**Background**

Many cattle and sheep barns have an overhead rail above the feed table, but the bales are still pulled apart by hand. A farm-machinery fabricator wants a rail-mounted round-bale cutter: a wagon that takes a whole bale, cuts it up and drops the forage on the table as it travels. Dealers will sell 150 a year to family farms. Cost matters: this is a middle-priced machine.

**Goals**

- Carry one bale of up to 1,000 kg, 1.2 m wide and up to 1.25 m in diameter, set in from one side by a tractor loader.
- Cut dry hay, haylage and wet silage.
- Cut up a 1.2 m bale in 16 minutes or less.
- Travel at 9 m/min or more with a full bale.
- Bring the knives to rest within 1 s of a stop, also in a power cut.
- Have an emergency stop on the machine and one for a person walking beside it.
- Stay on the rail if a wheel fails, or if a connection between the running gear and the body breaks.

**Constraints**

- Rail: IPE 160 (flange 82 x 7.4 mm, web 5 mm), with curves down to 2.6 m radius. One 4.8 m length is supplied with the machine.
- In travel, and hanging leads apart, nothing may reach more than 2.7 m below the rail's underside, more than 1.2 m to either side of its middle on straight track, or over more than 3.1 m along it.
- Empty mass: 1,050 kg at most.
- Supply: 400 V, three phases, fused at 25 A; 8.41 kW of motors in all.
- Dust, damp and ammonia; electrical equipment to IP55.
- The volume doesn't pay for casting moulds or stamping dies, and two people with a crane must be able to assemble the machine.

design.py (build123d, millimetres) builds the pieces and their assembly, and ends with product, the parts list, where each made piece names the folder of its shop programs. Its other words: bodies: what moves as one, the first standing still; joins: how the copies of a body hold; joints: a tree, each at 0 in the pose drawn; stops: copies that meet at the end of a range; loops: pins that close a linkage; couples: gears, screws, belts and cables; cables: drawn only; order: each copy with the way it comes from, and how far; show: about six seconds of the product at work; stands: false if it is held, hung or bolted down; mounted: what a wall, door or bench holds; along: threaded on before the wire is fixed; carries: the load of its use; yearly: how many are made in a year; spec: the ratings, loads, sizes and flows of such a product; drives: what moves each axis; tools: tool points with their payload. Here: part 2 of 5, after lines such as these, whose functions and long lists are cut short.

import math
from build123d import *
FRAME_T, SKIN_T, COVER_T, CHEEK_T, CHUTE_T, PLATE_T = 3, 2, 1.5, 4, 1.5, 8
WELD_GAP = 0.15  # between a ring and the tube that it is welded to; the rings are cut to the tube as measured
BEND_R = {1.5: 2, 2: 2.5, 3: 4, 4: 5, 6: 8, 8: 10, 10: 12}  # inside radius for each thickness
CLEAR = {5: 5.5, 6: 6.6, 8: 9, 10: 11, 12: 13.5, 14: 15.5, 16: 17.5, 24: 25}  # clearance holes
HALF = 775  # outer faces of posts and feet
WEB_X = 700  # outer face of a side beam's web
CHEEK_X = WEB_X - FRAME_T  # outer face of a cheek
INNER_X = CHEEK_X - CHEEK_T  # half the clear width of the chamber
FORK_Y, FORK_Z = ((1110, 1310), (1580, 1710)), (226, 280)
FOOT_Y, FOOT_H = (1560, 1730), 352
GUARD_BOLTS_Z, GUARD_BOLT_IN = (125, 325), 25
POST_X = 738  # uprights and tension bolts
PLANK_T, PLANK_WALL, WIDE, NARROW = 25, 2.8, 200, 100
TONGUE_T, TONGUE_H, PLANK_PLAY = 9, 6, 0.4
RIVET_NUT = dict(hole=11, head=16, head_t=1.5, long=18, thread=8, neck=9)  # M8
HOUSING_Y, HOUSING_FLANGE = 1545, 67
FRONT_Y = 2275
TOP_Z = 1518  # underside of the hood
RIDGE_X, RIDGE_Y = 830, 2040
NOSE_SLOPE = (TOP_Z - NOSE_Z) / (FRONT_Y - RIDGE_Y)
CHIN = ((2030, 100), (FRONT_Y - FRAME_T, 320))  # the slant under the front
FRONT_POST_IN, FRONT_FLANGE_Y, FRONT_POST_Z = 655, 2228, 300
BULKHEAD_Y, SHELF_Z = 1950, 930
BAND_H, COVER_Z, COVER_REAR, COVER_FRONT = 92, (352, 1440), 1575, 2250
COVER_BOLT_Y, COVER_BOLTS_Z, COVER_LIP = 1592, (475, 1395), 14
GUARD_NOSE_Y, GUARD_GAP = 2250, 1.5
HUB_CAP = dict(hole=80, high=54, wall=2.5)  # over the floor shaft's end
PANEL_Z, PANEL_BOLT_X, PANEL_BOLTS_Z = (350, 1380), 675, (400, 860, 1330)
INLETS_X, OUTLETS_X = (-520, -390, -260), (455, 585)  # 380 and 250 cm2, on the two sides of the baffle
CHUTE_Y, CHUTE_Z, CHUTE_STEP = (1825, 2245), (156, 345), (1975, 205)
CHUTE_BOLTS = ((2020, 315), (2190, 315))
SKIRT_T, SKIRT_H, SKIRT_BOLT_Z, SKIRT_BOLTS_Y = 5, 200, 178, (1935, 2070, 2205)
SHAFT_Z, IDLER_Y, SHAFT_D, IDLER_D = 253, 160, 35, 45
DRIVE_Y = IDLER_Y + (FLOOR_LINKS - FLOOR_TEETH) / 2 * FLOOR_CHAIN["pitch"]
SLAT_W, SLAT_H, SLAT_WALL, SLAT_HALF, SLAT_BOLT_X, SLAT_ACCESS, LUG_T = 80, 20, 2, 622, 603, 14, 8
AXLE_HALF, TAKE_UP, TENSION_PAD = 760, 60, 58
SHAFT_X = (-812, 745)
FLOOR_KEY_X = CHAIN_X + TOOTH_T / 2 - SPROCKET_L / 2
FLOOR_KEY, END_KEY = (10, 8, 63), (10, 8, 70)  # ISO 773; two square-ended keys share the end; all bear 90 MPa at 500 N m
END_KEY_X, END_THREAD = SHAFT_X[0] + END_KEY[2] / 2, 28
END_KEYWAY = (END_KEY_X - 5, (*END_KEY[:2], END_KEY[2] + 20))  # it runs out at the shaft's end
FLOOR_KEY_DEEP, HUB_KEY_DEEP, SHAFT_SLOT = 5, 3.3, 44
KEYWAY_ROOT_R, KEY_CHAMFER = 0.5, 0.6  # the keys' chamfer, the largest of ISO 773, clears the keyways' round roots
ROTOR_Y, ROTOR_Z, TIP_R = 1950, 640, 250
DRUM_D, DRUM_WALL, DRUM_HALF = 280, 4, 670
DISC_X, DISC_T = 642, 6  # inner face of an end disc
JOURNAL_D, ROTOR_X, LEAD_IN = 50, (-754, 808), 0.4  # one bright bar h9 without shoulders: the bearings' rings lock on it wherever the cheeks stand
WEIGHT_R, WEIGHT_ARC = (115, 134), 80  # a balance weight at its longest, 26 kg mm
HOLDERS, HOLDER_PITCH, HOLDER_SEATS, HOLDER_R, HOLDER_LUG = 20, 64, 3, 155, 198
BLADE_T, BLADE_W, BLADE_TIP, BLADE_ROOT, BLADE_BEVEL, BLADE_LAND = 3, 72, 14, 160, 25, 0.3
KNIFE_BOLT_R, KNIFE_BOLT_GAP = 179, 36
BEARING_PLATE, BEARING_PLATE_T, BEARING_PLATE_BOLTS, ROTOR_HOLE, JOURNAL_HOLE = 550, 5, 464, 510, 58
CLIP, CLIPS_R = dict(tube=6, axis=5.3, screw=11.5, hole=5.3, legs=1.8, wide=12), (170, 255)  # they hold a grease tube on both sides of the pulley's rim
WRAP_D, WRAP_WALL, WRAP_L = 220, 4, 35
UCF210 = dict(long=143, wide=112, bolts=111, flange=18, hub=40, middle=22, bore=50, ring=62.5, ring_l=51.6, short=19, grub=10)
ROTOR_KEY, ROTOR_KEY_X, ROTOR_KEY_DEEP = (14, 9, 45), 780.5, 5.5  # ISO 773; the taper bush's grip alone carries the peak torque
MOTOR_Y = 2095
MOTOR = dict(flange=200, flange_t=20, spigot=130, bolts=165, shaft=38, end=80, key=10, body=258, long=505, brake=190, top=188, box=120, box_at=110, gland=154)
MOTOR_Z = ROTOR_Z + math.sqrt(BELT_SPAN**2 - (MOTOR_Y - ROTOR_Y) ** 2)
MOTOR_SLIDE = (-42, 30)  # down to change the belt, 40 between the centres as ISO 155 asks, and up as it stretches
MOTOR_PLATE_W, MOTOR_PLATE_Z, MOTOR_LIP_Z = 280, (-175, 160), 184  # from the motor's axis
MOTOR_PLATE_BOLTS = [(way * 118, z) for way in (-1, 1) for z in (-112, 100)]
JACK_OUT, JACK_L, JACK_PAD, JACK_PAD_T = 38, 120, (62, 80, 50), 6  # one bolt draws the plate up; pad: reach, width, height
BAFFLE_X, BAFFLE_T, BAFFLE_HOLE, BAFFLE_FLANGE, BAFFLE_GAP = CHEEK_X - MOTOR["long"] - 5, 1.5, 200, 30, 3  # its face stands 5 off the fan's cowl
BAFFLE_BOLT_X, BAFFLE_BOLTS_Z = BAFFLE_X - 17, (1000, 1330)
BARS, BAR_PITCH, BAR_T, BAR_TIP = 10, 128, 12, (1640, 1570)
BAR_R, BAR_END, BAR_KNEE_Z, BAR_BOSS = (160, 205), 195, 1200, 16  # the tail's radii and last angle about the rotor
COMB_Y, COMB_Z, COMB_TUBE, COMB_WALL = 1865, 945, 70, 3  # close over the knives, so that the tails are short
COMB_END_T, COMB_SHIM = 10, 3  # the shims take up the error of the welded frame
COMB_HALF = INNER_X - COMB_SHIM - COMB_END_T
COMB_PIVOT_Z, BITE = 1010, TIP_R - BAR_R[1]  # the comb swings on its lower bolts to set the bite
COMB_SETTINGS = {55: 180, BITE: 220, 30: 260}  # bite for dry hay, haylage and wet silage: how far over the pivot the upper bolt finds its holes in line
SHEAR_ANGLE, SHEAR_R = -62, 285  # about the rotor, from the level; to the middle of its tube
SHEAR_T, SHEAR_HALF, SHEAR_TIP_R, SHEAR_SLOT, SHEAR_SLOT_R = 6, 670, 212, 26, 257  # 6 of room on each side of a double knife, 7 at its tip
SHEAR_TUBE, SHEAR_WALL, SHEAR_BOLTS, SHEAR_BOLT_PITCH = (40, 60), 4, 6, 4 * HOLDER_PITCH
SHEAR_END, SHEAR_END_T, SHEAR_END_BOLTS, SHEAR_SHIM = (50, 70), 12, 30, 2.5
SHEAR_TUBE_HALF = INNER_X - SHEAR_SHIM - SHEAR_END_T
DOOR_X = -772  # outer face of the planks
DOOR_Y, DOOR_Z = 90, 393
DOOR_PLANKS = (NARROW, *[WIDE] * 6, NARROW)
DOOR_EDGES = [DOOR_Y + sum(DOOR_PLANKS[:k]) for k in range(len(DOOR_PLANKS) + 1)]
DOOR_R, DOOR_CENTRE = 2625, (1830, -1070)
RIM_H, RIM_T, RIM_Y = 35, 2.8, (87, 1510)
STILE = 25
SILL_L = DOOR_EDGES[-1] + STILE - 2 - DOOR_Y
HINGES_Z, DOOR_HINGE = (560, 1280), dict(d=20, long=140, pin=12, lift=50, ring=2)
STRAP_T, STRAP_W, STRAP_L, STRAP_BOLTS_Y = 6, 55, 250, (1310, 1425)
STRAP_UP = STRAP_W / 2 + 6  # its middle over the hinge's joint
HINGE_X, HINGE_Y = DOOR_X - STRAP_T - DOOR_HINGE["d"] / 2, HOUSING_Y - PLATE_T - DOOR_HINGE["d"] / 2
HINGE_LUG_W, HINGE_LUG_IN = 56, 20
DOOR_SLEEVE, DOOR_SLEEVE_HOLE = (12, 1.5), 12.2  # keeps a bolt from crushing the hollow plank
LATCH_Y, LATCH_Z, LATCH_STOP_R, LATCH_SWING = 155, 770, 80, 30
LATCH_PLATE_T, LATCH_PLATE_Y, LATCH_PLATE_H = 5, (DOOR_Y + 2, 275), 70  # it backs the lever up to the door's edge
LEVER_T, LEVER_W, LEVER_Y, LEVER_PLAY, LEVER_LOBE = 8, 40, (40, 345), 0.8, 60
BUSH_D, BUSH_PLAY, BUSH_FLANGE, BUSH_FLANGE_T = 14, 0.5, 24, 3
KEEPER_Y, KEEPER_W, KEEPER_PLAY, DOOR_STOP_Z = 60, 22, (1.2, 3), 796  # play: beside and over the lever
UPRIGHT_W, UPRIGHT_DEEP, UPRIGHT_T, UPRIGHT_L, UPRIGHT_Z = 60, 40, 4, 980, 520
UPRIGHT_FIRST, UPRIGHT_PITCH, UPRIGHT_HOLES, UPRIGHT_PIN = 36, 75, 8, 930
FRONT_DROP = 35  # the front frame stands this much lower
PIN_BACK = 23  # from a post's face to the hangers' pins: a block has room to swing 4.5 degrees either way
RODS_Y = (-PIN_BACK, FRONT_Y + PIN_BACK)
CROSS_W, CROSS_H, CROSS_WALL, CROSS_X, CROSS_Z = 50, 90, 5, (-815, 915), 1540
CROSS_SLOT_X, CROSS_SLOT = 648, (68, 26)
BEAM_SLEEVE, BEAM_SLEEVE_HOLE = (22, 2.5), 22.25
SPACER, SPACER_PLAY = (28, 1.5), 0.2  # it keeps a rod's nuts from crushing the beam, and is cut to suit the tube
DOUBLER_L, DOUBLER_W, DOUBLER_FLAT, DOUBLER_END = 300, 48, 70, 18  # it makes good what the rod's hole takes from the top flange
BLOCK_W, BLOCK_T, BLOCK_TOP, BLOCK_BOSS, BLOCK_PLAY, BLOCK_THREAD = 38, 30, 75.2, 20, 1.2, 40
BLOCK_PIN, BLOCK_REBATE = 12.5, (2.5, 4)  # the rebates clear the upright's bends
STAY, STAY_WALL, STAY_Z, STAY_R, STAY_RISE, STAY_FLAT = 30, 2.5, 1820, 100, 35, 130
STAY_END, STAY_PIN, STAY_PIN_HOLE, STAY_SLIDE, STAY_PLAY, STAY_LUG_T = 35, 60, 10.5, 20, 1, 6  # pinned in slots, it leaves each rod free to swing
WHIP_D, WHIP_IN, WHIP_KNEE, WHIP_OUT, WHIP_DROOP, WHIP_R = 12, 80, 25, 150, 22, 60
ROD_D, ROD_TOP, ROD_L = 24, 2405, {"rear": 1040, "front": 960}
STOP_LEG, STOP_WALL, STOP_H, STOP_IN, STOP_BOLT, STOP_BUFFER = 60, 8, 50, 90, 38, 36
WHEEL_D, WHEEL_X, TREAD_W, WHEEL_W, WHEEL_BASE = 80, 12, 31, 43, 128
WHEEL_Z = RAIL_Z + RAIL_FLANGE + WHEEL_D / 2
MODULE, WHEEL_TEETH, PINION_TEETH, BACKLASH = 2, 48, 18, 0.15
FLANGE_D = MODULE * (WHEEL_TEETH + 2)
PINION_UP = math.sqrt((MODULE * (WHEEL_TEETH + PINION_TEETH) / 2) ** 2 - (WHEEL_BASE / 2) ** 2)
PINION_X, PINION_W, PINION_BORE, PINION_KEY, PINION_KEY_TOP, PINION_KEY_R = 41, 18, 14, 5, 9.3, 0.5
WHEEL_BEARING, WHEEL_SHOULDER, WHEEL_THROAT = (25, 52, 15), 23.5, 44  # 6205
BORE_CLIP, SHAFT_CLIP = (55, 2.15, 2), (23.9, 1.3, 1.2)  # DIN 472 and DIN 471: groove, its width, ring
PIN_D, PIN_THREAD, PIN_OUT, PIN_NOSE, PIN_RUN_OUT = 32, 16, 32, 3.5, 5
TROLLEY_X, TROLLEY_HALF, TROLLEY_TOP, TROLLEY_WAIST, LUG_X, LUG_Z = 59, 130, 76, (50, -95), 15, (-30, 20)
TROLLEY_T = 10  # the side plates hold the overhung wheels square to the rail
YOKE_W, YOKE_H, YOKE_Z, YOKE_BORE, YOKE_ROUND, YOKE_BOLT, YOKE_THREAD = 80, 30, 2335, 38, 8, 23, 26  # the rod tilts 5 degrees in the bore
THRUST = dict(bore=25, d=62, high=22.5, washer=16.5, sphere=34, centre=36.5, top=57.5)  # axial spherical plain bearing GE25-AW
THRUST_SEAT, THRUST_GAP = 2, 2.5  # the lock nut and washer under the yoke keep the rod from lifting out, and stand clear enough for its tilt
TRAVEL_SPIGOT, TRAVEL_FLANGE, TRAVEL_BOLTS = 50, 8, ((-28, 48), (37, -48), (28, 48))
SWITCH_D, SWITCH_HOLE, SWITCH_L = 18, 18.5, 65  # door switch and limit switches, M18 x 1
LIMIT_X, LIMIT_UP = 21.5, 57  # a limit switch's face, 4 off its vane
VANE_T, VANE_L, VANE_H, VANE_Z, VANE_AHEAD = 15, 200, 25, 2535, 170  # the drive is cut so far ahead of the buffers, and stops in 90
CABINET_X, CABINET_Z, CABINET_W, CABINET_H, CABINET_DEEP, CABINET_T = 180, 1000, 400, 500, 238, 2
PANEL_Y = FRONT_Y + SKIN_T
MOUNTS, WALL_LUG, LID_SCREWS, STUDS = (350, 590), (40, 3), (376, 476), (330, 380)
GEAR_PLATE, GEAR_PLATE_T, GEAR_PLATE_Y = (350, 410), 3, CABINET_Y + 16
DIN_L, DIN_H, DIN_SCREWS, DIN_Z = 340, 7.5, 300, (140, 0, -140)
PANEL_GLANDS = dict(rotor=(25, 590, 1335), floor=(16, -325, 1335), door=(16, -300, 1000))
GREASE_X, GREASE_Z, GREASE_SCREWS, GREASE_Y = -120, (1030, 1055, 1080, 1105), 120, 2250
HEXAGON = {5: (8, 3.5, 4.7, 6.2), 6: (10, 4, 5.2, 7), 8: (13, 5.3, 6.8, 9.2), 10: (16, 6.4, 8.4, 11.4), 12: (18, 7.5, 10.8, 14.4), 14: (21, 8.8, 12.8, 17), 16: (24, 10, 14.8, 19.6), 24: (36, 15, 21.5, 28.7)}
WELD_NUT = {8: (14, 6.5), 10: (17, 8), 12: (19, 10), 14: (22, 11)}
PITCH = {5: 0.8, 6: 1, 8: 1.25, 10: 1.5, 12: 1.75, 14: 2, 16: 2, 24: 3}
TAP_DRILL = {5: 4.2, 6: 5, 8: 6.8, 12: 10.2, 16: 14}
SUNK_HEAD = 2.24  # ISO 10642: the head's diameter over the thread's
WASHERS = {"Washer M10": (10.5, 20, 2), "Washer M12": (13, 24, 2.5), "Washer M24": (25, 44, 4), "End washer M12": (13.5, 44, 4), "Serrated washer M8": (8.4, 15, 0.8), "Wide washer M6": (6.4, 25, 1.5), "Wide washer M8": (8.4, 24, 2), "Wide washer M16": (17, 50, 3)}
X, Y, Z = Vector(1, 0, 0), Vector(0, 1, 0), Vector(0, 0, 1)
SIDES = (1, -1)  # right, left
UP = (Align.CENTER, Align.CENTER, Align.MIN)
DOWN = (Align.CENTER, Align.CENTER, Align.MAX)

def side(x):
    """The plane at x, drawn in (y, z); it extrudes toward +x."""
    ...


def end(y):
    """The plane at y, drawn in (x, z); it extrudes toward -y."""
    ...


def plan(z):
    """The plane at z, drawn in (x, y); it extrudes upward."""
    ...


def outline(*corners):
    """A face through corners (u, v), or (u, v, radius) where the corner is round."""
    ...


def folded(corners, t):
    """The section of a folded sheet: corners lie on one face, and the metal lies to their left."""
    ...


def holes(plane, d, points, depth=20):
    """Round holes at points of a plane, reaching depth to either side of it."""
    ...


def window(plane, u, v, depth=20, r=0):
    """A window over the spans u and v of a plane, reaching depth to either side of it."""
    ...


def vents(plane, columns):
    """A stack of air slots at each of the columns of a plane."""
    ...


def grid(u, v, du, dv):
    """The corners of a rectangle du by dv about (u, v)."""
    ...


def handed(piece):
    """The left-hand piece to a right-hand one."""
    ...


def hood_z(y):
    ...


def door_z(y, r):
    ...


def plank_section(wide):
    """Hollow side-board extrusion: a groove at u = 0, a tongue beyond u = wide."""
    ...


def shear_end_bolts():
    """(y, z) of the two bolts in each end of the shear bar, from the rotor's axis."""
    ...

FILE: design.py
def make_baffle():  # the rotor motor's fan draws fresh air through it, past the floor motor, and can't draw its own back
    rear, low, top = BULKHEAD_Y + SKIN_T, SHELF_Z + SKIN_T + BAFFLE_GAP, TOP_Z - BAFFLE_GAP
    tip, nose, flat = BAFFLE_X - BAFFLE_FLANGE, FRONT_Y - 9, PANEL_Z[1] - 5
    with BuildPart() as baffle:
        with BuildSketch(plan(low)):
            add(folded([(tip, rear), (BAFFLE_X, rear), (BAFFLE_X, FRONT_Y), (tip, FRONT_Y)], BAFFLE_T))
        extrude(amount=top - low)
        with BuildSketch(side(BAFFLE_X)):  # its top falls with the hood
            add(outline((RIDGE_Y, top), (nose, hood_z(nose) - BAFFLE_GAP), (nose, flat), (PANEL_Y, flat), (PANEL_Y, top)))
        extrude(amount=-BAFFLE_FLANGE, mode=Mode.SUBTRACT)
        window(side(BAFFLE_X), (GREASE_Y - 12, PANEL_Y + 10), (GREASE_Z[2] - 12, GREASE_Z[3] + 12), 2 * BAFFLE_FLANGE, 6)  # for two grease tubes
        holes(side(BAFFLE_X), BAFFLE_HOLE, [(MOTOR_Y, MOTOR_Z + MOTOR_SLIDE[1] / 2)])
        holes(end(rear), CLEAR[8], [(BAFFLE_BOLT_X, z) for z in BAFFLE_BOLTS_Z])
        holes(end(FRONT_Y), CLEAR[8], [(BAFFLE_BOLT_X, BAFFLE_BOLTS_Z[1])])
    return baffle.part


def make_jack_pad():  # the belt's tension bolt hangs from it; its two sides lead the pull into the cheek
    reach, wide, high = JACK_PAD
    with BuildPart() as pad:
        with BuildSketch(Plane.YZ):
            add(folded([(-wide / 2, high), (-wide / 2, 0), (wide / 2, 0), (wide / 2, high)], JACK_PAD_T))
        extrude(amount=reach)
        holes(Plane.XY, CLEAR[12], [(JACK_OUT, 0)])
    return pad.part


def make_hood():
    t, flat = SKIN_T, 12
    slope = Plane((0, RIDGE_Y, TOP_Z), x_dir=X, z_dir=(0, NOSE_SLOPE, 1))
    stretch = math.hypot(1, NOSE_SLOPE)
    with BuildPart() as hood:
        with BuildSketch(Plane.YZ):
            add(folded([(HOUSING_Y, TOP_Z), (RIDGE_Y, TOP_Z), (FRONT_Y - t, hood_z(FRONT_Y - t))], t))
        extrude(amount=RIDGE_X, both=True)
        window(plan(TOP_Z), (-INNER_X, INNER_X), (0, BULKHEAD_Y), r=10)  # open over the comb
        for way in SIDES:
            with BuildSketch(plan(TOP_Z)):  # the edges follow the covers' ridge
                add(outline((way * HALF, HOUSING_Y), (way * HALF, HOUSING_Y + HOUSING_FLANGE), (way * RIDGE_X, RIDGE_Y - flat), (way * RIDGE_X, HOUSING_Y)))
            extrude(amount=t, mode=Mode.SUBTRACT)
            with BuildSketch(slope):
                add(outline(*[(way * x, (y - RIDGE_Y) * stretch) for x, y in ((RIDGE_X, RIDGE_Y + flat), (HALF, FRONT_FLANGE_Y), (HALF, FRONT_Y), (RIDGE_X, FRONT_Y))]))
            extrude(amount=t, mode=Mode.SUBTRACT)
    return hood.part


def front_facet():
    """The plane of the ridge's front facet, drawn in (along it, z), and its length for each millimetre of y."""
    way = Vector(HALF - RIDGE_X, FRONT_FLANGE_Y - RIDGE_Y).normalized()
    return Plane((RIDGE_X, RIDGE_Y, 0), x_dir=way, z_dir=way.cross(Z)), 1 / way.Y


def make_right_hood_band():
    facet, stretch = front_facet()
    run = (FRONT_FLANGE_Y - RIDGE_Y) * stretch
    drop = TOP_Z - hood_z(FRONT_FLANGE_Y)
    with BuildPart() as band:
        with BuildSketch(plan(TOP_Z - BAND_H - drop)):
            add(folded([(HALF, HOUSING_Y + HOUSING_FLANGE + 0.5), (RIDGE_X, RIDGE_Y), (HALF + 0.3, FRONT_FLANGE_Y - 1)], SKIN_T))
        extrude(amount=BAND_H + drop)
        window(side(RIDGE_X), (RIDGE_Y - 6, RIDGE_Y), (TOP_Z - 4, TOP_Z + 4))  # clears the hood's bend
        window(facet, (-2, 4), (TOP_Z - 4, TOP_Z + 4))
        window(facet, (HOUSING_Y - RIDGE_Y, 3), (0, TOP_Z - BAND_H), 250)
        with BuildSketch(facet):  # the front facet falls with the hood
            add(outline((0, TOP_Z - 0.5), (run, TOP_Z - drop - 0.5), (run, TOP_Z + 5), (0, TOP_Z + 5)))
            add(outline((3, TOP_Z - BAND_H), (run + 2, TOP_Z - BAND_H - drop), (3, TOP_Z - BAND_H - drop)))
        extrude(amount=5, both=True, mode=Mode.SUBTRACT)
    return band.part


def make_left_hood_band():
    return handed(make_right_hood_band())


def cover_line():
    """The inner face of a drive cover, from its front edge to its rear one."""
    return [(HALF + COVER_LIP, COVER_FRONT), (HALF, COVER_FRONT), (HALF, FRONT_FLANGE_Y), (RIDGE_X, RIDGE_Y), (HALF, HOUSING_Y + HOUSING_FLANGE), (HALF, COVER_REAR)]


def make_right_drive_cover():
    facet, stretch = front_facet()
    run = (FRONT_FLANGE_Y - RIDGE_Y) * stretch
    low = COVER_Z[1] - (FRONT_FLANGE_Y - RIDGE_Y) * NOSE_SLOPE
    with BuildPart() as cover:
        with BuildSketch(plan(COVER_Z[0])):
            add(folded([(x + 0.8, y) if x == RIDGE_X else (x, y) for x, y in cover_line()], COVER_T))
        extrude(amount=COVER_Z[1] - COVER_Z[0])
        with BuildSketch(facet):  # the top front corner falls with the hood
            add(outline((4, COVER_Z[1]), (run - 4, low), (run + 30, low), (run + 30, COVER_Z[1])))
        extrude(amount=30, both=True, mode=Mode.SUBTRACT)
        holes(side(HALF), CLEAR[8], [(COVER_BOLT_Y, z) for z in COVER_BOLTS_Z])
    return cover.part


def make_left_drive_cover():
    return handed(make_right_drive_cover())


def make_cover_floor():  # closes the ridge from below
    rear, front, deep = HOUSING_Y + HOUSING_FLANGE - RIDGE_Y, FRONT_FLANGE_Y - RIDGE_Y, RIDGE_X - HALF
    with BuildPart() as floor:
        with BuildSketch():
            add(outline((0, 0.9 * rear), (0.1 * deep, 0.9 * rear), (deep, 0, 4), (0.1 * deep, 0.9 * front), (0, 0.9 * front)))
        extrude(amount=COVER_T / 2, both=True)
    return floor.part


def make_right_lower_guard():
    t, zone = SKIN_T, BEND_R[SKIN_T] + SKIN_T
    bolt_y, top, nose = FOOT_Y[1] - GUARD_BOLT_IN, COVER_Z[0] - 3, FRONT_Y - 8
    ear, edge, corner = bolt_y - 16, FOOT_Y[1] - 12, Vector(0, *CHIN[0])
    slant = Vector(0, nose, FRONT_POST_Z - zone) - corner
    chin = slant.normalized()
    knee = corner + (Z + X.cross(chin)) * (zone / (1 + chin.Y))  # where the two bends meet
    tip, mitre = knee + chin * ((nose - knee.Y) / chin.Y), corner.Y - knee.Y + GUARD_GAP
    flanges = [(corner - Y * mitre, Y, corner.Y - FOOT_Y[1] - GUARD_GAP - mitre), (corner + slant, chin, slant.length - mitre)]
    with BuildPart() as guard:
        with BuildSketch(side(HALF)):
            add(outline((ear, knee.Z, 5), (knee.Y, knee.Z), (nose, tip.Z, 5), (nose, top, 5), (ear, top, 5), (ear, FORK_Z[1] + 15, 5), (edge, FORK_Z[1] + 15, 5), (edge, FORK_Z[0] - 15, 5), (ear, FORK_Z[0] - 15, 5)))
        extrude(amount=t)
        for front, way, long in flanges:  # they reach in to the cheek, from the foot to the front post, and shut the drive from below
            with BuildSketch(Plane(front, x_dir=X, z_dir=-way)):
                add(folded([(CHEEK_X + GUARD_GAP, 0), (HALF + t, 0), (HALF + t, 2 * zone)], t))
            extrude(amount=long)
        holes(side(HALF), CLEAR[8], [*[(bolt_y, z) for z in GUARD_BOLTS_Z], (GUARD_NOSE_Y, GUARD_BOLTS_Z[1])])
    return guard.part


def make_left_lower_guard():
    with BuildPart() as guard:
        add(handed(make_right_lower_guard()))
        holes(side(-HALF), HUB_CAP["hole"], [(DRIVE_Y, SHAFT_Z)])  # the big sprocket's hub stands through
    return guard.part


def make_front_panel():
    with BuildPart() as panel:
        with BuildSketch(Plane.YZ):
            add(folded([(FRONT_Y + 20, PANEL_Z[1]), (FRONT_Y, PANEL_Z[1]), (FRONT_Y, PANEL_Z[0]), (FRONT_Y + 20, PANEL_Z[0])], SKIN_T))
        extrude(amount=WEB_X, both=True)
        face, middle = end(FRONT_Y), sum(GREASE_Z) / len(GREASE_Z)
        holes(face, CLEAR[8], [(way * PANEL_BOLT_X, z) for way in SIDES for z in PANEL_BOLTS_Z] + grid(CABINET_X, CABINET_Z, *MOUNTS))
        holes(face, CLEAR[8], [(BAFFLE_BOLT_X, BAFFLE_BOLTS_Z[1])])
        vents(face, INLETS_X + OUTLETS_X)
        holes(face, 10, [(GREASE_X, z) for z in GREASE_Z])
        holes(face, CLEAR[6], [(GREASE_X, middle + way * GREASE_SCREWS / 2) for way in SIDES])
        for d, x, z in PANEL_GLANDS.values():
            holes(face, d + 0.4, [(x, z)])
    return panel.part


def make_outlet_chute():
    (rear, front), (low, high), step = CHUTE_Y, CHUTE_Z, CHUTE_STEP
    with BuildPart() as chute:
        with BuildSketch(plan(low)):
            add(folded([(INNER_X, rear), (INNER_X, front), (-INNER_X, front), (-INNER_X, rear)], CHUTE_T))
        extrude(amount=high - low)
        window(side(0), (0, step[0]), (step[1], TOP_Z), HALF, r=10)  # round the floor's bearings
        holes(side(0), CLEAR[8], [*CHUTE_BOLTS, *[(y, SKIRT_BOLT_Z) for y in SKIRT_BOLTS_Y]], HALF)
    return chute.part


def make_skirt():
    with BuildPart() as skirt:
        with BuildSketch(Plane.YZ):
            with Locations((sum(CHUTE_Y) / 2 - 3, SKIRT_H / 2)):
                RectangleRounded(CHUTE_Y[1] - CHUTE_Y[0] - 6, SKIRT_H, 5)
        extrude(amount=SKIRT_T / 2, both=True)
        holes(Plane.YZ, CLEAR[8], [(y, SKIRT_BOLT_Z) for y in SKIRT_BOLTS_Y])
    return skirt.part


# ---------------------------------------------------------------- floor conveyor


def keyway(plane, key, deep):
    """A round-ended keyway along the plane's u axis, sunk into a shaft that touches the plane."""
    radius, half = key[0] / 2, (key[2] - key[0]) / 2
    edges = [Edge.make_line((-half, -radius), (half, -radius)), Edge.make_three_point_arc((half, -radius), (half + radius, 0), (half, radius)), Edge.make_line((half, radius), (-half, radius)), Edge.make_three_point_arc((-half, radius), (-half - radius, 0), (-half, -radius))]
    extrude(plane * Face(Wire(edges)), amount=deep, both=True, mode=Mode.SUBTRACT)


def floor_keyways():
    """Middle, key and side (1 on top) of each keyway."""
    return [(*END_KEYWAY, 1), (*END_KEYWAY, -1), (-FLOOR_KEY_X, FLOOR_KEY, 1), (FLOOR_KEY_X, FLOOR_KEY, 1)]


def make_floor_shaft():  # bright bar h9 of 42CrMo4 +QT, about 30 HRC as sold
    with BuildPart() as shaft:
        with BuildSketch(side(SHAFT_X[0])):
            Circle(SHAFT_D / 2)
        extrude(amount=SHAFT_X[1] - SHAFT_X[0])
        for x, key, way in floor_keyways():
            keyway(Plane((x, 0, way * SHAFT_D / 2)), key, FLOOR_KEY_DEEP)
        roots = shaft.faces().filter_by(Plane.XY).edges().filter_by_position(Axis.X, *SHAFT_X, inclusive=(False, False))
        fillet(roots, KEYWAY_ROOT_R)
        with Locations(Plane((SHAFT_X[0], 0, 0), z_dir=-X)):
            Hole(6, END_THREAD)  # M12 for the end washer
            Hole(TAP_DRILL[12] / 2, END_THREAD + 3 * PITCH[12])
    return shaft.part


def make_idler_axle():
    with BuildPart() as axle:
        with BuildSketch(Plane.YZ):
            Circle(IDLER_D / 2)
        extrude(amount=AXLE_HALF, both=True)
        holes(end(0), 16, [(way * POST_X, 0) for way in SIDES], IDLER_D)  # M16 for the tension bolts
    return axle.part


def box_section(wide, high, wall):
    with BuildSketch() as section:
        RectangleRounded(wide, high, 2 * wall)
        RectangleRounded(wide - 2 * wall, high - 2 * wall, wall, mode=Mode.SUBTRACT)
    return section.sketch


def make_slat():
    with BuildPart() as slat:
        with BuildSketch(Plane.YZ):
            add(box_section(SLAT_W, SLAT_H, SLAT_WALL))
        extrude(amount=SLAT_HALF, both=True)
        holes(Plane.XY, CLEAR[8], [(way * SLAT_BOLT_X, 0) for way in SIDES])
        holes(plan(SLAT_H / 2), SLAT_ACCESS, [(way * SLAT_BOLT_X, 0) for way in SIDES], SLAT_H / 2)  # the screws' heads sit inside
    return slat.part


# ---------------------------------------------------------------- rotor, comb and shear bar


def pipe(d, wall, long):
    with BuildPart() as tube:
        with BuildSketch():
            Circle(d / 2)
            Circle(d / 2 - wall, mode=Mode.SUBTRACT)
        extrude(amount=long)
    return tube.part


def make_drum():
    return pipe(DRUM_D, DRUM_WALL, 2 * DRUM_HALF)


def make_wrap_ring():
    return pipe(WRAP_D, WRAP_WALL, WRAP_L)


def make_drum_disc():
    with BuildPart() as disc:
        with BuildSketch():
            Circle(DRUM_D / 2 - DRUM_WALL - WELD_GAP)
            Circle(JOURNAL_D / 2 + WELD_GAP, mode=Mode.SUBTRACT)
            with PolarLocations(85, 2):  # vents
                Circle(5, mode=Mode.SUBTRACT)
        extrude(amount=DISC_T)
    return disc.part


def make_balance_weight():
    with BuildPart() as weight:
        with BuildSketch(Plane.XZ):
            add(outline((WEIGHT_R[0], 0), (WEIGHT_R[1], 0), (WEIGHT_R[1], PLATE_T), (WEIGHT_R[0], PLATE_T)))
        revolve(axis=Axis.Z, revolution_arc=WEIGHT_ARC)
    return weight.part


def turned(profile):
    with BuildPart() as piece:
        with BuildSketch(Plane.XZ):
            add(outline(*profile))
        revolve(axis=Axis.Z)
    return piece.part


def make_rotor_shaft():
    with BuildPart() as shaft:
        with BuildSketch(side(ROTOR_X[0])):
            Circle(JOURNAL_D / 2)
        extrude(amount=ROTOR_X[1] - ROTOR_X[0])
        chamfer(shaft.edges().filter_by(GeomType.CIRCLE), LEAD_IN)
        keyway(Plane((ROTOR_KEY_X, 0, JOURNAL_D / 2)), ROTOR_KEY, ROTOR_KEY_DEEP)
    return shaft.part


def make_knife_holder():
    with BuildPart() as holder:
        with BuildSketch():
            Circle(HOLDER_R)
            with PolarLocations(0, HOLDER_SEATS):  # three seats: 60 on the whole rotor
                add(outline((DRUM_D / 2 - 15, -BLADE_W / 2 - 18), (HOLDER_LUG, -BLADE_W / 2 + 1, 10), (HOLDER_LUG, BLADE_W / 2 - 1, 10), (DRUM_D / 2 - 15, BLADE_W / 2 + 18)))
                with Locations((KNIFE_BOLT_R, -KNIFE_BOLT_GAP / 2), (KNIFE_BOLT_R, KNIFE_BOLT_GAP / 2)):
                    Circle(CLEAR[10] / 2, mode=Mode.SUBTRACT)
            Circle(DRUM_D / 2 + WELD_GAP, mode=Mode.SUBTRACT)
        extrude(amount=PLATE_T / 2, both=True)
    return holder.part


def blade_edges():
    """The two cutting edges about the bolts' middle, each with the blade on its left."""
    heel, tip = HOLDER_LUG + 4 - KNIFE_BOLT_R, TIP_R - KNIFE_BOLT_R
    return [((heel, -BLADE_W / 2), (tip, -BLADE_TIP / 2)), ((tip, BLADE_TIP / 2), (heel, BLADE_W / 2))]


def blade_blank():
    root, (lower, upper) = BLADE_ROOT - KNIFE_BOLT_R, blade_edges()
    with BuildPart() as blank:
        with BuildSketch():
            add(outline((root, -BLADE_W / 2, 4), *lower, *upper, (root, BLADE_W / 2, 4)))
            with Locations((0, -KNIFE_BOLT_GAP / 2), (0, KNIFE_BOLT_GAP / 2)):
                Circle(CLEAR[10] / 2, mode=Mode.SUBTRACT)
        extrude(amount=BLADE_T)
    return blank.part


def make_knife_blade():
    run = BLADE_T / math.tan(math.radians(BLADE_BEVEL))
    with BuildPart() as blade:
        add(blade_blank())
        for a, b in blade_edges():  # both edges are ground, so a blunt blade is turned over
            way = (Vector(*b) - Vector(*a)).normalized()
            with BuildSketch(Plane(Vector(*a), x_dir=Z.cross(way), z_dir=way)):
                add(outline((0, BLADE_LAND), (run, BLADE_LAND + BLADE_T), (0, BLADE_LAND + BLADE_T)))
            extrude(amount=2 * BLADE_W, both=True, mode=Mode.SUBTRACT)
    return blade.part


def bearing_plate_blank():
    with BuildPart() as plate:
        with BuildSketch():
            RectangleRounded(BEARING_PLATE, BEARING_PLATE, 43)
        extrude(amount=BEARING_PLATE_T)
        holes(Plane.XY, JOURNAL_HOLE, [(0, 0)])
        holes(Plane.XY, CLEAR[14], grid(0, 0, UCF210["bolts"], UCF210["bolts"]))
        holes(Plane.XY, CLEAR[12], grid(0, 0, BEARING_PLATE_BOLTS, BEARING_PLATE_BOLTS) + shear_end_bolts())
    return plate.part


def make_bearing_plate():
    with BuildPart() as plate:
        add(bearing_plate_blank())
        holes(Plane.XY, 5, [(r, CLIP["screw"]) for r in CLIPS_R])  # M5
    return plate.part


def motor_bolts():
    return grid(0, 0, *[MOTOR["bolts"] / math.sqrt(2)] * 2)


def make_motor_plate():  # it slides on the cheek, so the pulleys stay parallel
    (low, top), half, (reach, wide, _) = MOTOR_PLATE_Z, MOTOR_PLATE_W / 2, JACK_PAD
    with BuildPart() as plate:
        with BuildSketch(Plane.YZ):
            add(outline((-half, low, 15), (half, low, 15), (half, top, 15), (-half, top, 15)))
            Circle(MOTOR["spigot"] / 2 + 0.15, mode=Mode.SUBTRACT)  # flange B14 of frame 132: spigot 130, four M10 on 165
            with Locations(*[(y, z - sum(MOTOR_SLIDE) / 2) for y, z in MOTOR_PLATE_BOLTS]):
                SlotCenterToCenter(MOTOR_SLIDE[1] - MOTOR_SLIDE[0], CLEAR[12], rotation=90, mode=Mode.SUBTRACT)
        extrude(amount=PLATE_T)
        with BuildSketch(end(wide / 2)):  # lip for the tension bolt
            add(folded([(reach, MOTOR_LIP_Z), (0, MOTOR_LIP_Z), (0, top)], PLATE_T))
        extrude(amount=wide)
        holes(Plane.YZ, CLEAR[10], motor_bolts())
        holes(plan(MOTOR_LIP_Z), CLEAR[12], [(JACK_OUT, 0)])
    return plate.part


def make_comb_bar():
    def about_rotor(r, angle):
        return ROTOR_Y + r * math.cos(math.radians(angle)), ROTOR_Z + r * math.sin(math.radians(angle))

    (inner, outer), (tip_y, tip_z), half = BAR_R, BAR_TIP, COMB_TUBE / 2 + BAR_BOSS
    face, root = COMB_Y - half, about_rotor(outer, 150)
    top = [root, (face, root[1] + (face - root[0]) * math.tan(math.radians(60)), 150), (face, BAR_KNEE_Z, 300), (tip_y - 26, tip_z + 4, 14), (tip_y + 22, tip_z + 4, 30)]
    back = [(COMB_Y - 10, BAR_KNEE_Z + 10, 200), (COMB_Y + 2, COMB_Z + half + 20, 40), (COMB_Y + half, COMB_Z + half, 20), (COMB_Y + half, COMB_Z - half, 20), about_rotor(inner, 125)]
    with BuildPart() as bar:
        with BuildSketch(Plane.YZ):
            add(outline(*top, *back))  # the tooth leans back over the bale
            with BuildLine():  # the tail wraps the drum
                ThreePointArc(root, about_rotor(outer, 180), about_rotor(outer, BAR_END))
                ThreePointArc(about_rotor(outer, BAR_END), about_rotor((inner + outer) / 2, BAR_END + 7), about_rotor(inner, BAR_END))
                ThreePointArc(about_rotor(inner, BAR_END), about_rotor(inner, 180), back[-1])
                Line(back[-1], root)
            make_face()
            with Locations((COMB_Y, COMB_Z)):
                RectangleRounded(COMB_TUBE + 2 * WELD_GAP, COMB_TUBE + 2 * WELD_GAP, 2 * COMB_WALL, mode=Mode.SUBTRACT)
        extrude(amount=BAR_T / 2, both=True)
    return bar.part


def make_comb_tube():
    with BuildPart() as tube:
        with BuildSketch(Plane.YZ):
            add(box_section(COMB_TUBE, COMB_TUBE, COMB_WALL))
        extrude(amount=COMB_HALF, both=True)
    return tube.part

def make_comb_end_plate():
    half, lower = COMB_TUBE / 2 + 12, COMB_PIVOT_Z - COMB_Z
    upper = lower + max(COMB_SETTINGS.values())
    with BuildPart() as plate:
        with BuildSketch(Plane.YZ):  # it is widest where it bends most, at the lower bolt
            add(outline((-half, -half, 12), (half, -half, 12), (half, lower + 30, 60), (26, upper + 28, 20), (-26, upper + 28, 20), (-half, lower + 30, 60)))
            Circle(10, mode=Mode.SUBTRACT)  # vents the tube
        extrude(amount=COMB_END_T)
        holes(Plane.YZ, CLEAR[16], [(0, lower + r) for r in (0, *COMB_SETTINGS.values())])
    return plate.part


def shear_bolts_x():
    return [(k - (SHEAR_BOLTS - 1) / 2) * SHEAR_BOLT_PITCH for k in range(SHEAR_BOLTS)]


def make_shear_plate():  # when its edges are worn it is turned over, end for end
    tip, root, back, half = SHEAR_TIP_R - SHEAR_R, SHEAR_SLOT_R - SHEAR_R, SHEAR_TUBE[0] / 2, SHEAR_SLOT / 2
    knives = [(k - (HOLDERS - 1) / 2) * HOLDER_PITCH for k in range(HOLDERS)]
    slots = [corner for x in knives for corner in ((x - half, tip, 3), (x - half, root, 4), (x + half, root, 4), (x + half, tip, 3))]
    with BuildPart() as plate:
        with BuildSketch():
            add(outline((-SHEAR_HALF, tip, 3), *slots, (SHEAR_HALF, tip, 3), (SHEAR_HALF, back, 5), (-SHEAR_HALF, back, 5)))
        extrude(amount=SHEAR_T)
        holes(Plane.XY, CLEAR[10], [(x, 0) for x in shear_bolts_x()])
    return plate.part


def make_shear_tube():
    with BuildPart() as tube:
        with BuildSketch(Plane.YZ):
            add(box_section(*SHEAR_TUBE, SHEAR_WALL))
        extrude(amount=SHEAR_TUBE_HALF, both=True)
        holes(Plane.XY, CLEAR[10], [(x, 0) for x in shear_bolts_x()], SHEAR_TUBE[1])
    return tube.part


def shear_end_blank():
    with BuildPart() as plate:
        with BuildSketch():
            RectangleRounded(*SHEAR_END, 8)
        extrude(amount=SHEAR_END_T)
    return plate.part


def make_shear_end_plate():
    with BuildPart() as plate:
        add(shear_end_blank())
        holes(Plane.XY, 12, [(0, way * SHEAR_END_BOLTS / 2) for way in SIDES])  # M12
    return plate.part


# ---------------------------------------------------------------- door


def door_bolts():
    """(y, z) of the bolts through the door: hinge straps, then latch."""
    straps = [(y, z + STRAP_UP) for z in HINGES_Z for y in STRAP_BOLTS_Y]
    return straps, [(LATCH_Y, LATCH_Z), (LATCH_Y + LATCH_STOP_R, LATCH_Z)]


def under_rim(y0, y1):
    """Length at its rear edge and slope of the mitre of what stands in the sill from y0 to y1."""
    z0, z1 = (door_z(y, DOOR_R - RIM_T - 0.7) for y in (y0, y1))
    return z0 - DOOR_Z - RIM_T, (z1 - z0) / (y1 - y0)


def door_plank_holes(k):
    """(across, up) of the bolt holes in plank k."""
    return [(y - DOOR_EDGES[k], z - DOOR_Z - RIM_T) for y, z in sum(door_bolts(), []) if DOOR_EDGES[k] < y < DOOR_EDGES[k + 1]]


def door_plank(k):
    long, slope = under_rim(DOOR_EDGES[k], DOOR_EDGES[k + 1])
    with BuildPart() as plank:
        with BuildSketch():
            add(plank_section(DOOR_PLANKS[k]))
        extrude(amount=long + 2 * WIDE)
        split(bisect_by=Plane((0, 0, long), z_dir=(-slope, 0, 1)), keep=Keep.BOTTOM)
        if door_plank_holes(k):
            holes(end(0), DOOR_SLEEVE_HOLE, door_plank_holes(k))
    return plank.part


def make_door_plank_a():
    return door_plank(0)


def make_door_plank_b():
    return door_plank(1)


def make_door_plank_c():
    return door_plank(2)


def make_door_plank_d():
    return door_plank(3)


def make_door_plank_e():
    return door_plank(4)


def make_door_plank_f():
    return door_plank(5)


def make_door_plank_g():
    return door_plank(6)


def make_door_plank_h():
    return door_plank(7)


def stile_section():
    """It closes the door's front edge, with a groove for the last tongue."""
    half, groove = PLANK_T / 2, (TONGUE_T + PLANK_PLAY) / 2
    with BuildSketch() as section:
        add(outline((0, -half, 1.5), (STILE, -half, 2), (STILE, half, 2), (0, half, 1.5), (0, groove), (TONGUE_H + 1, groove), (TONGUE_H + 1, -groove), (0, -groove)))
        with Locations(((TONGUE_H + 1 + STILE) / 2, 0)):
            RectangleRounded(STILE - TONGUE_H - 1 - 2 * PLANK_WALL, PLANK_T - 2 * PLANK_WALL, 1.5, mode=Mode.SUBTRACT)
    return section.sketch


def make_door_stile():
    long, slope = under_rim(DOOR_EDGES[-1], DOOR_EDGES[-1] + STILE)
    with BuildPart() as stile:
        with BuildSketch():
            add(stile_section())
        extrude(amount=long + STILE)
        split(bisect_by=Plane((0, 0, long), z_dir=(-slope, 0, 1)), keep=Keep.BOTTOM)
    return stile.part


def edging_corners():
    """The channel that edges the door: its back at u = 0, its legs toward +u."""
    inner = (PLANK_T + PLANK_PLAY) / 2
    outer = inner + RIM_T
    return [(0, -outer), (RIM_H, -outer), (RIM_H, -inner), (RIM_T, -inner), (RIM_T, inner), (RIM_H, inner), (RIM_H, outer), (0, outer)]


def make_door_sill():
    with BuildPart() as sill:
        with BuildSketch():
            add(outline(*edging_corners()))
        extrude(amount=SILL_L)
    return sill.part


def rim_angles():
    """Where the rim begins and ends, from the top of its circle."""
    return [math.degrees(math.asin((DOOR_CENTRE[0] - y) / DOOR_R)) for y in RIM_Y]


def make_door_rim():
    first, last = rim_angles()
    with BuildPart() as rim:
        with BuildSketch(Plane.XZ):
            add(outline(*edging_corners()))
        revolve(axis=Axis((DOOR_R, 0, 0), -Z), revolution_arc=first - last)
    return rim.part


def make_door_sleeve():
    return pipe(*DOOR_SLEEVE, PLANK_T)


def make_hinge_strap():
    with BuildPart() as strap:
        with BuildSketch():
            add(outline((4, -STRAP_W / 2), (4, STRAP_W / 2), (4 - STRAP_L, STRAP_W / 2, 15), (4 - STRAP_L, -STRAP_W / 2, 15)))
        extrude(amount=STRAP_T)
        holes(Plane.XY, CLEAR[8], [(y - HINGE_Y, 0) for y in STRAP_BOLTS_Y])
    return strap.part


def make_hinge_lug():
    with BuildPart() as lug:
        with BuildSketch():
            RectangleRounded(HINGE_LUG_W, STRAP_W, 3)
        extrude(amount=PLATE_T)
    return lug.part


def make_latch_plate():
    with BuildPart() as plate:
        with BuildSketch():
            with Locations((sum(LATCH_PLATE_Y) / 2 - LATCH_Y, 0)):
                RectangleRounded(LATCH_PLATE_Y[1] - LATCH_PLATE_Y[0], LATCH_PLATE_H, 6)
        extrude(amount=LATCH_PLATE_T)
        holes(Plane.XY, CLEAR[8], [(0, 0), (LATCH_STOP_R, 0)])
    return plate.part


def make_latch_lever():
    tongue, handle, half = LEVER_Y[0] - LATCH_Y, LEVER_Y[1] - LATCH_Y, LEVER_W / 2
    with BuildPart() as lever:
        with BuildSketch(Plane.XY):
            add(folded([(tongue, 0), (handle - 60, 0), (handle, 22)], LEVER_T))  # the grip stands off the door
        extrude(amount=half, both=True)
        with BuildSketch(end(LEVER_T)):
            add(outline((LATCH_STOP_R - 45, -half), (LATCH_STOP_R - 28, -LEVER_LOBE, 10), (LATCH_STOP_R + 16, -LEVER_LOBE, 14), (LATCH_STOP_R + 22, -half)))
        extrude(amount=LEVER_T)
        with BuildSketch(end(LEVER_T)):  # the second bush ends the swing in this slot
            with BuildLine(mode=Mode.PRIVATE):
                swing = CenterArc((0, 0), LATCH_STOP_R, -LATCH_SWING, LATCH_SWING)
            SlotArc(swing, BUSH_D + BUSH_PLAY)
            Circle((BUSH_D + BUSH_PLAY) / 2)
        extrude(amount=LEVER_T, mode=Mode.SUBTRACT)
    return lever.part


def bush_profile():
    bore, r, long = 4.25, BUSH_D / 2, LEVER_T + LEVER_PLAY
    return [(bore, 0), (r - 0.3, 0), (r, 0.3), (r, long), (BUSH_FLANGE / 2, long), (BUSH_FLANGE / 2, long + BUSH_FLANGE_T), (bore, long + BUSH_FLANGE_T)]


def make_latch_bush():
    return turned(bush_profile())


def make_latch_keeper():
    gap = -DOOR_X + LATCH_PLATE_T + LEVER_T + LEVER_PLAY - HALF + KEEPER_PLAY[0]
    top, tip, back = LEVER_W / 2 + KEEPER_PLAY[1], -LEVER_W / 2 - 2, gap + KEEPER_W
    with BuildPart() as keeper:
        with BuildSketch():  # a hook that opens downward; its slope draws the door in
            add(outline((0, top), (gap, top, 2), (gap, -4), (gap + 7, tip, 2), (back, tip, 5), (back, top + 24, 12), (0, top + 44)))
        extrude(amount=PLATE_T)
    return keeper.part


def make_door_stop():  # it also braces the post behind the keeper
    rear, back = FRAME_T - DOOR_Y, PLANK_T + 28
    with BuildPart() as stop:
        with BuildSketch():
            add(outline((0, rear + 6), (6, rear), (back, rear), (back, 35, 8), (PLANK_T, 35, 3), (PLANK_T, -10, 4), (0, -10)))
        extrude(amount=PLATE_T)
    return stop.part


# ---------------------------------------------------------------- suspension


def make_upright():
    half = UPRIGHT_W / 2
    with BuildPart() as upright:
        with BuildSketch():
            add(folded([(half, -UPRIGHT_DEEP), (half, 0), (-half, 0), (-half, -UPRIGHT_DEEP)], UPRIGHT_T))
        extrude(amount=UPRIGHT_L)
        holes(end(0), CLEAR[12], [(0, UPRIGHT_FIRST + k * UPRIGHT_PITCH) for k in range(UPRIGHT_HOLES)])
        holes(side(0), BLOCK_PIN, [(-PIN_BACK, UPRIGHT_PIN)], UPRIGHT_W)
        holes(side(0), 8, [(-PIN_BACK, z) for z in (55, 105, UPRIGHT_PIN - 50)], UPRIGHT_W)
    return upright.part


def block_corners():
    """The hanger block about its pin: a neck for the bolt, and a foot that fills the upright."""
    neck, foot = BLOCK_W / 2, UPRIGHT_W / 2 - UPRIGHT_T - BLOCK_PLAY / 2
    right = [(foot, -BLOCK_BOSS, 5), (foot, BLOCK_BOSS - 6), (neck, BLOCK_BOSS + 4, 10), (neck, BLOCK_TOP, 2)]
    return right + [(-c[0], *c[1:]) for c in right[::-1]]


def make_hanger_block():
    with BuildPart() as block:
        with BuildSketch():
            add(outline(*block_corners()))
        extrude(amount=BLOCK_T / 2, both=True)
        for way in SIDES:
            window(plan(BLOCK_T / 2), (way * (block_corners()[0][0] - BLOCK_REBATE[0]), way * UPRIGHT_W), (-BLOCK_TOP, BLOCK_TOP), BLOCK_REBATE[1])
        holes(side(0), BLOCK_PIN, [(0, 0)], UPRIGHT_W)
        with Locations(Plane((0, BLOCK_TOP, 0), z_dir=Y)):
            Hole(8, BLOCK_THREAD)  # M16
            Hole(TAP_DRILL[16] / 2, BLOCK_THREAD + 3 * PITCH[16])
    return block.part


def make_cross_beam():
    with BuildPart() as beam:
        with BuildSketch(side(CROSS_X[0])):
            add(box_section(CROSS_W, CROSS_H, CROSS_WALL))
        extrude(amount=CROSS_X[1] - CROSS_X[0])
        holes(Plane.XY, CLEAR[ROD_D], [(0, 0)], CROSS_H)
        holes(Plane.XY, BEAM_SLEEVE_HOLE, [(way * POST_X, 0) for way in SIDES], CROSS_H)
        with BuildSketch(plan(-CROSS_H / 2)):
            with Locations((-CROSS_SLOT_X, 0), (CROSS_SLOT_X, 0)):
                SlotOverall(*CROSS_SLOT)
        extrude(amount=CROSS_WALL, mode=Mode.SUBTRACT)
    return beam.part


def make_beam_sleeve():
    return pipe(*BEAM_SLEEVE, CROSS_H)


def make_beam_spacer():
    return pipe(*SPACER, CROSS_H - 2 * CROSS_WALL - SPACER_PLAY)


def make_beam_doubler():  # it tapers, so that the beam's section doesn't jump
    half = [(DOUBLER_FLAT / 2, -DOUBLER_W / 2, 60), (DOUBLER_L / 2, -DOUBLER_END / 2, 6), (DOUBLER_L / 2, DOUBLER_END / 2, 6), (DOUBLER_FLAT / 2, DOUBLER_W / 2, 60)]
    with BuildPart() as doubler:
        with BuildSketch():
            add(outline(*half, *[(-c[0], *c[1:]) for c in half[::-1]]))
            Circle(CLEAR[ROD_D] / 2, mode=Mode.SUBTRACT)
        extrude(amount=PLATE_T)
    return doubler.part


def make_stay_lug():
    pin = STAY_PIN - CROSS_W / 2
    reach, top = pin + STAY_SLIDE / 2 + 17, STAY
    with BuildPart() as lug:
        with BuildSketch():  # from the beam's upper inner edge
            add(outline((0, -45), (15, -45, 5), (reach, 2, 15), (reach, top, 12), (0, top, 8)))
            with Locations((pin, STAY / 2)):
                SlotCenterToCenter(STAY_SLIDE, CLEAR[10], mode=Mode.SUBTRACT)
        extrude(amount=STAY_LUG_T / 2, both=True)
    return lug.part


def stay_corners():
    """(y, z) of the stay's middle line: it starts at each cross beam, and arches over the bale."""
    rear, front = (CROSS_Z + CROSS_H + STAY / 2 - drop for drop in (0, FRONT_DROP))
    slope = math.tan(math.radians(STAY_RISE))
    y0, y1 = RODS_Y[0] + STAY_FLAT, RODS_Y[1] - STAY_FLAT
    return [(RODS_Y[0] + STAY_END, rear), (y0, rear), (y0 + (STAY_Z - rear) / slope, STAY_Z), (y1 - (STAY_Z - front) / slope, STAY_Z), (y1, front), (RODS_Y[1] - STAY_END, front)]


def stay_pins():
    rear, *_, front = stay_corners()
    return [(RODS_Y[0] + STAY_PIN, rear[1]), (RODS_Y[1] - STAY_PIN, front[1])]


def make_stay():
    corners = [(0, y, z) for y, z in stay_corners()]
    with BuildPart() as stay:
        with BuildLine():
            path = FilletPolyline(*corners, radius=STAY_R)
        with BuildSketch(Plane(corners[0], x_dir=X, z_dir=Y)):
            add(box_section(STAY, STAY, STAY_WALL))
        sweep(path=path)
        holes(Plane.YZ, STAY_PIN_HOLE, stay_pins(), STAY)
    return stay.part


def whip_corners():
    droop = math.radians(WHIP_DROOP)
    return [(-WHIP_IN, 0), (WHIP_KNEE, 0), (WHIP_KNEE + WHIP_OUT * math.cos(droop), -WHIP_OUT * math.sin(droop))]


def make_cable_whip():
    with BuildPart() as whip:
        with BuildLine():
            path = FilletPolyline(*whip_corners(), radius=WHIP_R)
        with BuildSketch(side(-WHIP_IN)):
            Circle(WHIP_D / 2)
        sweep(path=path)
    return whip.part


# ---------------------------------------------------------------- trolleys


def trolley_plate_blank():
    flat, foot = TROLLEY_HALF - BEND_R[TROLLEY_T] - TROLLEY_T - 4, YOKE_Z - YOKE_H - WHEEL_Z - 6
    right = [(YOKE_W / 2 + 4, foot, 18), (*TROLLEY_WAIST, 30), (flat, LUG_Z[0] - 22, 25), (flat, LUG_Z[1] + 30, 30), (55, TROLLEY_TOP, 50)]
    with BuildPart() as plate:
        with BuildSketch(side(TROLLEY_X)):
            add(outline(*right, *[(-c[0], *c[1:]) for c in right[::-1]]))
        extrude(amount=TROLLEY_T)
        with BuildSketch(plan(LUG_Z[0])):  # lugs reach over the rail's flange: they catch the trolley if a wheel fails, and meet the buffers
            add(folded([(LUG_X, -TROLLEY_HALF), (TROLLEY_X + TROLLEY_T, -TROLLEY_HALF), (TROLLEY_X + TROLLEY_T, TROLLEY_HALF), (LUG_X, TROLLEY_HALF)], TROLLEY_T))
        extrude(amount=LUG_Z[1] - LUG_Z[0])
        face = side(TROLLEY_X)
        holes(face, PIN_THREAD + 0.2, [(way * WHEEL_BASE / 2, 0) for way in SIDES], TROLLEY_T)
        holes(face, TRAVEL_SPIGOT + 0.2, [(0, PINION_UP)], TROLLEY_T)
        holes(face, SWITCH_HOLE, [(0, LIMIT_UP)], TROLLEY_T)
        holes(face, CLEAR[12], [(way * YOKE_BOLT, YOKE_Z - YOKE_H / 2 - WHEEL_Z) for way in SIDES], TROLLEY_T)
    return plate.part


def make_trolley_plate():  # one plate serves both sides: the right one takes the gear motor, the left one the limit switch
    with BuildPart() as plate:
        add(trolley_plate_blank())
        holes(side(TROLLEY_X), 6, [(y, PINION_UP + z) for y, z in TRAVEL_BOLTS], TROLLEY_T)  # M6
    return plate.part


def make_yoke():
    with BuildPart() as yoke:
        Box(2 * TROLLEY_X, YOKE_W, YOKE_H, align=DOWN)
        fillet(yoke.edges().filter_by(Axis.X).group_by(Axis.Z)[-1], YOKE_ROUND)  # the sling lies over these edges
        Hole(YOKE_BORE / 2)
        Hole(THRUST["d"] / 2 + 0.1, THRUST_SEAT)  # seat of the thrust bearing
        for way in SIDES:
            with Locations(*[Plane((way * TROLLEY_X, y, -YOKE_H / 2), z_dir=X * way) for y in (-YOKE_BOLT, YOKE_BOLT)]):
                Hole(6, YOKE_THREAD)  # M12
                Hole(TAP_DRILL[12] / 2, YOKE_THREAD + 3 * PITCH[12])
    return yoke.part


def wheel_profile():
    """(radius, z) of a wheel from the face that looks at the rail's web."""
    bore, tread, flange = WHEEL_BEARING[1] / 2, WHEEL_D / 2, FLANGE_D / 2
    clip = WHEEL_SHOULDER - WHEEL_BEARING[2]
    inside = [(WHEEL_THROAT / 2, WHEEL_W), (WHEEL_THROAT / 2, WHEEL_SHOULDER), (bore, WHEEL_SHOULDER), (bore, clip), (BORE_CLIP[0] / 2, clip), (BORE_CLIP[0] / 2, clip - BORE_CLIP[1]), (bore, clip - BORE_CLIP[1]), (bore, 1), (bore + 1, 0)]
    return inside + [(tread - 1, 0), (tread, 1), (tread, TREAD_W), (flange - 0.5, TREAD_W), (flange, TREAD_W + 0.5), (flange, WHEEL_W - 0.5), (flange - 0.5, WHEEL_W)]


def make_plain_wheel():
    return turned(wheel_profile())


def tooth_gaps(teeth):
    """The gaps of an involute gear of 20 degrees, with a tooth on +x."""
    pitch, pressure = MODULE * teeth / 2, math.radians(20)
    base, root, tip = pitch * math.cos(pressure), pitch - 1.25 * MODULE, pitch + 1.2 * MODULE

    def half_gap(r):
        roll = math.acos(min(base / r, 1))
        return math.pi / 2 / teeth + BACKLASH / 2 / pitch + math.tan(roll) - roll - math.tan(pressure) + pressure

    def at(r, angle):
        return Vector(r * math.cos(angle), r * math.sin(angle))

    foot = root + 0.4 * MODULE
    radii = [foot + (tip - foot) * k / 5 for k in range(6)]
    flanks = [[at(r, way * half_gap(r)) for r in radii] for way in SIDES]
    floor = [at(root, way * (half_gap(foot) - 0.25 * MODULE / foot)) for way in SIDES]
    edges = [Edge.make_spline(flank) for flank in flanks] + [Edge.make_line(a, b) for a, b in ((flanks[0][-1], flanks[1][-1]), (flanks[0][0], floor[0]), (flanks[1][0], floor[1]), floor)]
    gap = Face(Wire(edges))
    return [gap.rotate(Axis.Z, (k + 0.5) * 360 / teeth) for k in range(teeth)]


def make_geared_wheel():
    with BuildPart() as wheel:
        add(turned(wheel_profile()))
        with BuildSketch(plan(TREAD_W)):
            add(tooth_gaps(WHEEL_TEETH))
        extrude(amount=WHEEL_W - TREAD_W, mode=Mode.SUBTRACT)
    return wheel.part


def pinion_profile():
    bore, tip = PINION_BORE / 2, MODULE * (PINION_TEETH + 2) / 2
    return [(bore, 0), (tip - 0.5, 0), (tip, 0.5), (tip, PINION_W - 0.5), (tip - 0.5, PINION_W), (bore + 0.5, PINION_W), (bore, PINION_W - 0.5)]


def make_pinion():
    with BuildPart() as pinion:
        add(turned(pinion_profile()))
        with BuildSketch():
            add(tooth_gaps(PINION_TEETH))
            RectangleRounded(PINION_KEY_TOP, PINION_KEY, PINION_KEY_R, align=(Align.MIN, Align.CENTER))
        extrude(amount=PINION_W, mode=Mode.SUBTRACT)
    return pinion.part


def pin_profile():
    """(radius, z) of a wheel pin; z = 0 is the shoulder that bears on the trolley plate."""
    seat, collar, thread = WHEEL_BEARING[0] / 2, PIN_D / 2, PIN_THREAD / 2
    shoulder = WHEEL_X + WHEEL_SHOULDER - TROLLEY_X
    clip = shoulder - WHEEL_BEARING[2]
    nose = clip - PIN_NOSE
    journal = [(0, nose), (seat - 0.5, nose), (seat, nose + 0.5), (seat, clip - SHAFT_CLIP[1]), (SHAFT_CLIP[0] / 2, clip - SHAFT_CLIP[1]), (SHAFT_CLIP[0] / 2, clip), (seat, clip), (seat, shoulder)]
    return journal + [(collar, shoulder), (collar, 0), (thread, 0), (thread, PIN_OUT - 1.8), (thread - 1.8, PIN_OUT), (0, PIN_OUT)]


def make_wheel_pin():
    return turned(pin_profile())


def make_end_stop():
    with BuildPart() as stop:
        with BuildSketch():
            add(outline((0, 0), (STOP_LEG, 0), (STOP_LEG, STOP_WALL), (STOP_WALL, STOP_WALL), (STOP_WALL, STOP_LEG), (0, STOP_LEG)))
        extrude(amount=STOP_H / 2, both=True)
        holes(side(0), CLEAR[12], [(STOP_BOLT, 0)], 10)
        holes(end(0), CLEAR[8], [(STOP_BUFFER, 0)], 10)
    return stop.part


def make_limit_vane():
    with BuildPart() as vane:
        Box(VANE_T, VANE_L, VANE_H)
    return vane.part


def din_screws():
    return [(way * DIN_SCREWS / 2, z) for z in DIN_Z for way in SIDES]


def make_mounting_plate():
    with BuildPart() as plate:
        with BuildSketch():
            RectangleRounded(*GEAR_PLATE, 6)
        extrude(amount=GEAR_PLATE_T)
        holes(Plane.XY, CLEAR[6], grid(0, 0, *STUDS))
        holes(Plane.XY, CLEAR[5], din_screws())
    return plate.part


# ---------------------------------------------------------------- bought: fasteners


def hexagon(spanner, low, high):
    """A hexagon from z = low to high, with its corners turned off."""
    flat, corner = spanner / 2, spanner / math.sqrt(3) + 0.01
    edge = min(0.062 * spanner, (high - low) / 3)
    with BuildPart() as prism:
        add(turned([(0, low), (flat - 0.01, low), (corner, low + edge), (corner, high - edge), (flat - 0.01, high), (0, high)]))
        with BuildSketch(plan(low)):
            RegularPolygon(flat, 6, major_radius=False)
        extrude(amount=high - low, mode=Mode.INTERSECT)
    return prism.part


def shank(d, long):
    return turned([(0, 0), (0, -long), (d / 2 - 0.6, -long), (d / 2, 0.6 - long), (d / 2, 0)])


def socket(key, top, deep):
    with BuildSketch() as recess:
        RegularPolygon(key / 2, 6, major_radius=False)
    extrude(plan(top) * recess.sketch, amount=-deep, mode=Mode.SUBTRACT)


def make_bolt(d, long):
    with BuildPart() as bolt:
        add(hexagon(HEXAGON[d][0], 0, HEXAGON[d][1]))
        add(shank(d, long))
    return bolt.part


def make_button_screw(d, long):
    r, high = 0.875 * d, 0.55 * d
    with BuildPart() as screw:
        add(turned([(0, 0), (r, 0), (r, 0.15 * high), (0.8 * r, 0.8 * high, 0.5 * d), (0.4 * r, high), (0, high)]))
        add(shank(d, long))
        socket(0.625 * d, high, 0.6 * high)
    return screw.part


def make_cap_screw(d, long):
    r = 0.75 * d + 0.5
    with BuildPart() as screw:
        add(turned([(0, 0), (r, 0), (r, 0.9 * d), (r - 0.1 * d, d), (0, d)]))
        add(shank(d, long))
        socket(0.75 * d, d, 0.55 * d)
    return screw.part


def make_pan_screw(d, long):
    head, high = 1.9 * d, 0.74 * d
    with BuildPart() as screw:
        add(turned([(0, 0), (head / 2, 0), (head / 2, high, 0.5 * high), (0, high)]))
        add(shank(d, long))
        with Locations((0, 0, high)), PolarLocations(0, 2, angular_range=180):
            Box(0.55 * head, 0.12 * head, high, mode=Mode.SUBTRACT)
    return screw.part


def make_countersunk_screw(d, long):
    r = SUNK_HEAD * d / 2
    with BuildPart() as screw:
        add(turned([(0, 0), (0, -r), (r, 0)]))
        add(shank(d, long))
        socket(2 * d / 3, 0, 0.44 * d)
    return screw.part


def make_set_screw(d, long):
    with BuildPart() as screw:
        add(shank(d, long))
        socket(d / 2, 0, 3.9)
    return screw.part


def nut(d, spanner, high):
    with BuildPart() as body:
        add(hexagon(spanner, 0, high))
        Hole(d / 2)
    return body.part


def make_nut(d):
    return nut(d, HEXAGON[d][0], HEXAGON[d][2])


def make_lock_nut(d):
    spanner, _, metal, high = HEXAGON[d]
    with BuildPart() as body:
        add(nut(d, spanner, metal))
        add(turned([(d / 2, metal), (0.47 * spanner, metal), (0.4 * spanner, high), (d / 2, high)]))
    return body.part


def make_weld_nut(d):
    return nut(d, *WELD_NUT[d])


def make_rivet_nut():  # its neck folds to a collar behind the wall when it is set
    r, head, top, neck = RIVET_NUT["hole"] / 2, RIVET_NUT["head"] / 2, RIVET_NUT["head_t"], RIVET_NUT["neck"] / 2
    tip = top - RIVET_NUT["long"]
    return turned([(4, tip), (r - 0.4, tip), (r, tip + 0.4), (r, 0), (head, 0), (head, top), (neck, top), (neck, tip + RIVET_NUT["thread"]), (4, tip + RIVET_NUT["thread"])])


def make_washer(name):
    bore, outside, thick = WASHERS[name]
    return pipe(outside, (outside - bore) / 2, thick)


def make_rod(long):
    return shank(ROD_D, long)


def make_key(wide, high, long, edge=0):
    with BuildPart() as key:
        with BuildSketch():
            SlotOverall(long, wide)
        extrude(amount=high)
        if edge:
            chamfer(key.faces().filter_by(Plane.XY).edges(), edge)
    return key.part


def make_square_key(wide, high, long, edge):
    with BuildPart() as key:
        Box(long, wide, high, align=UP)
        chamfer(key.edges().filter_by(Axis.X), edge)
    return key.part
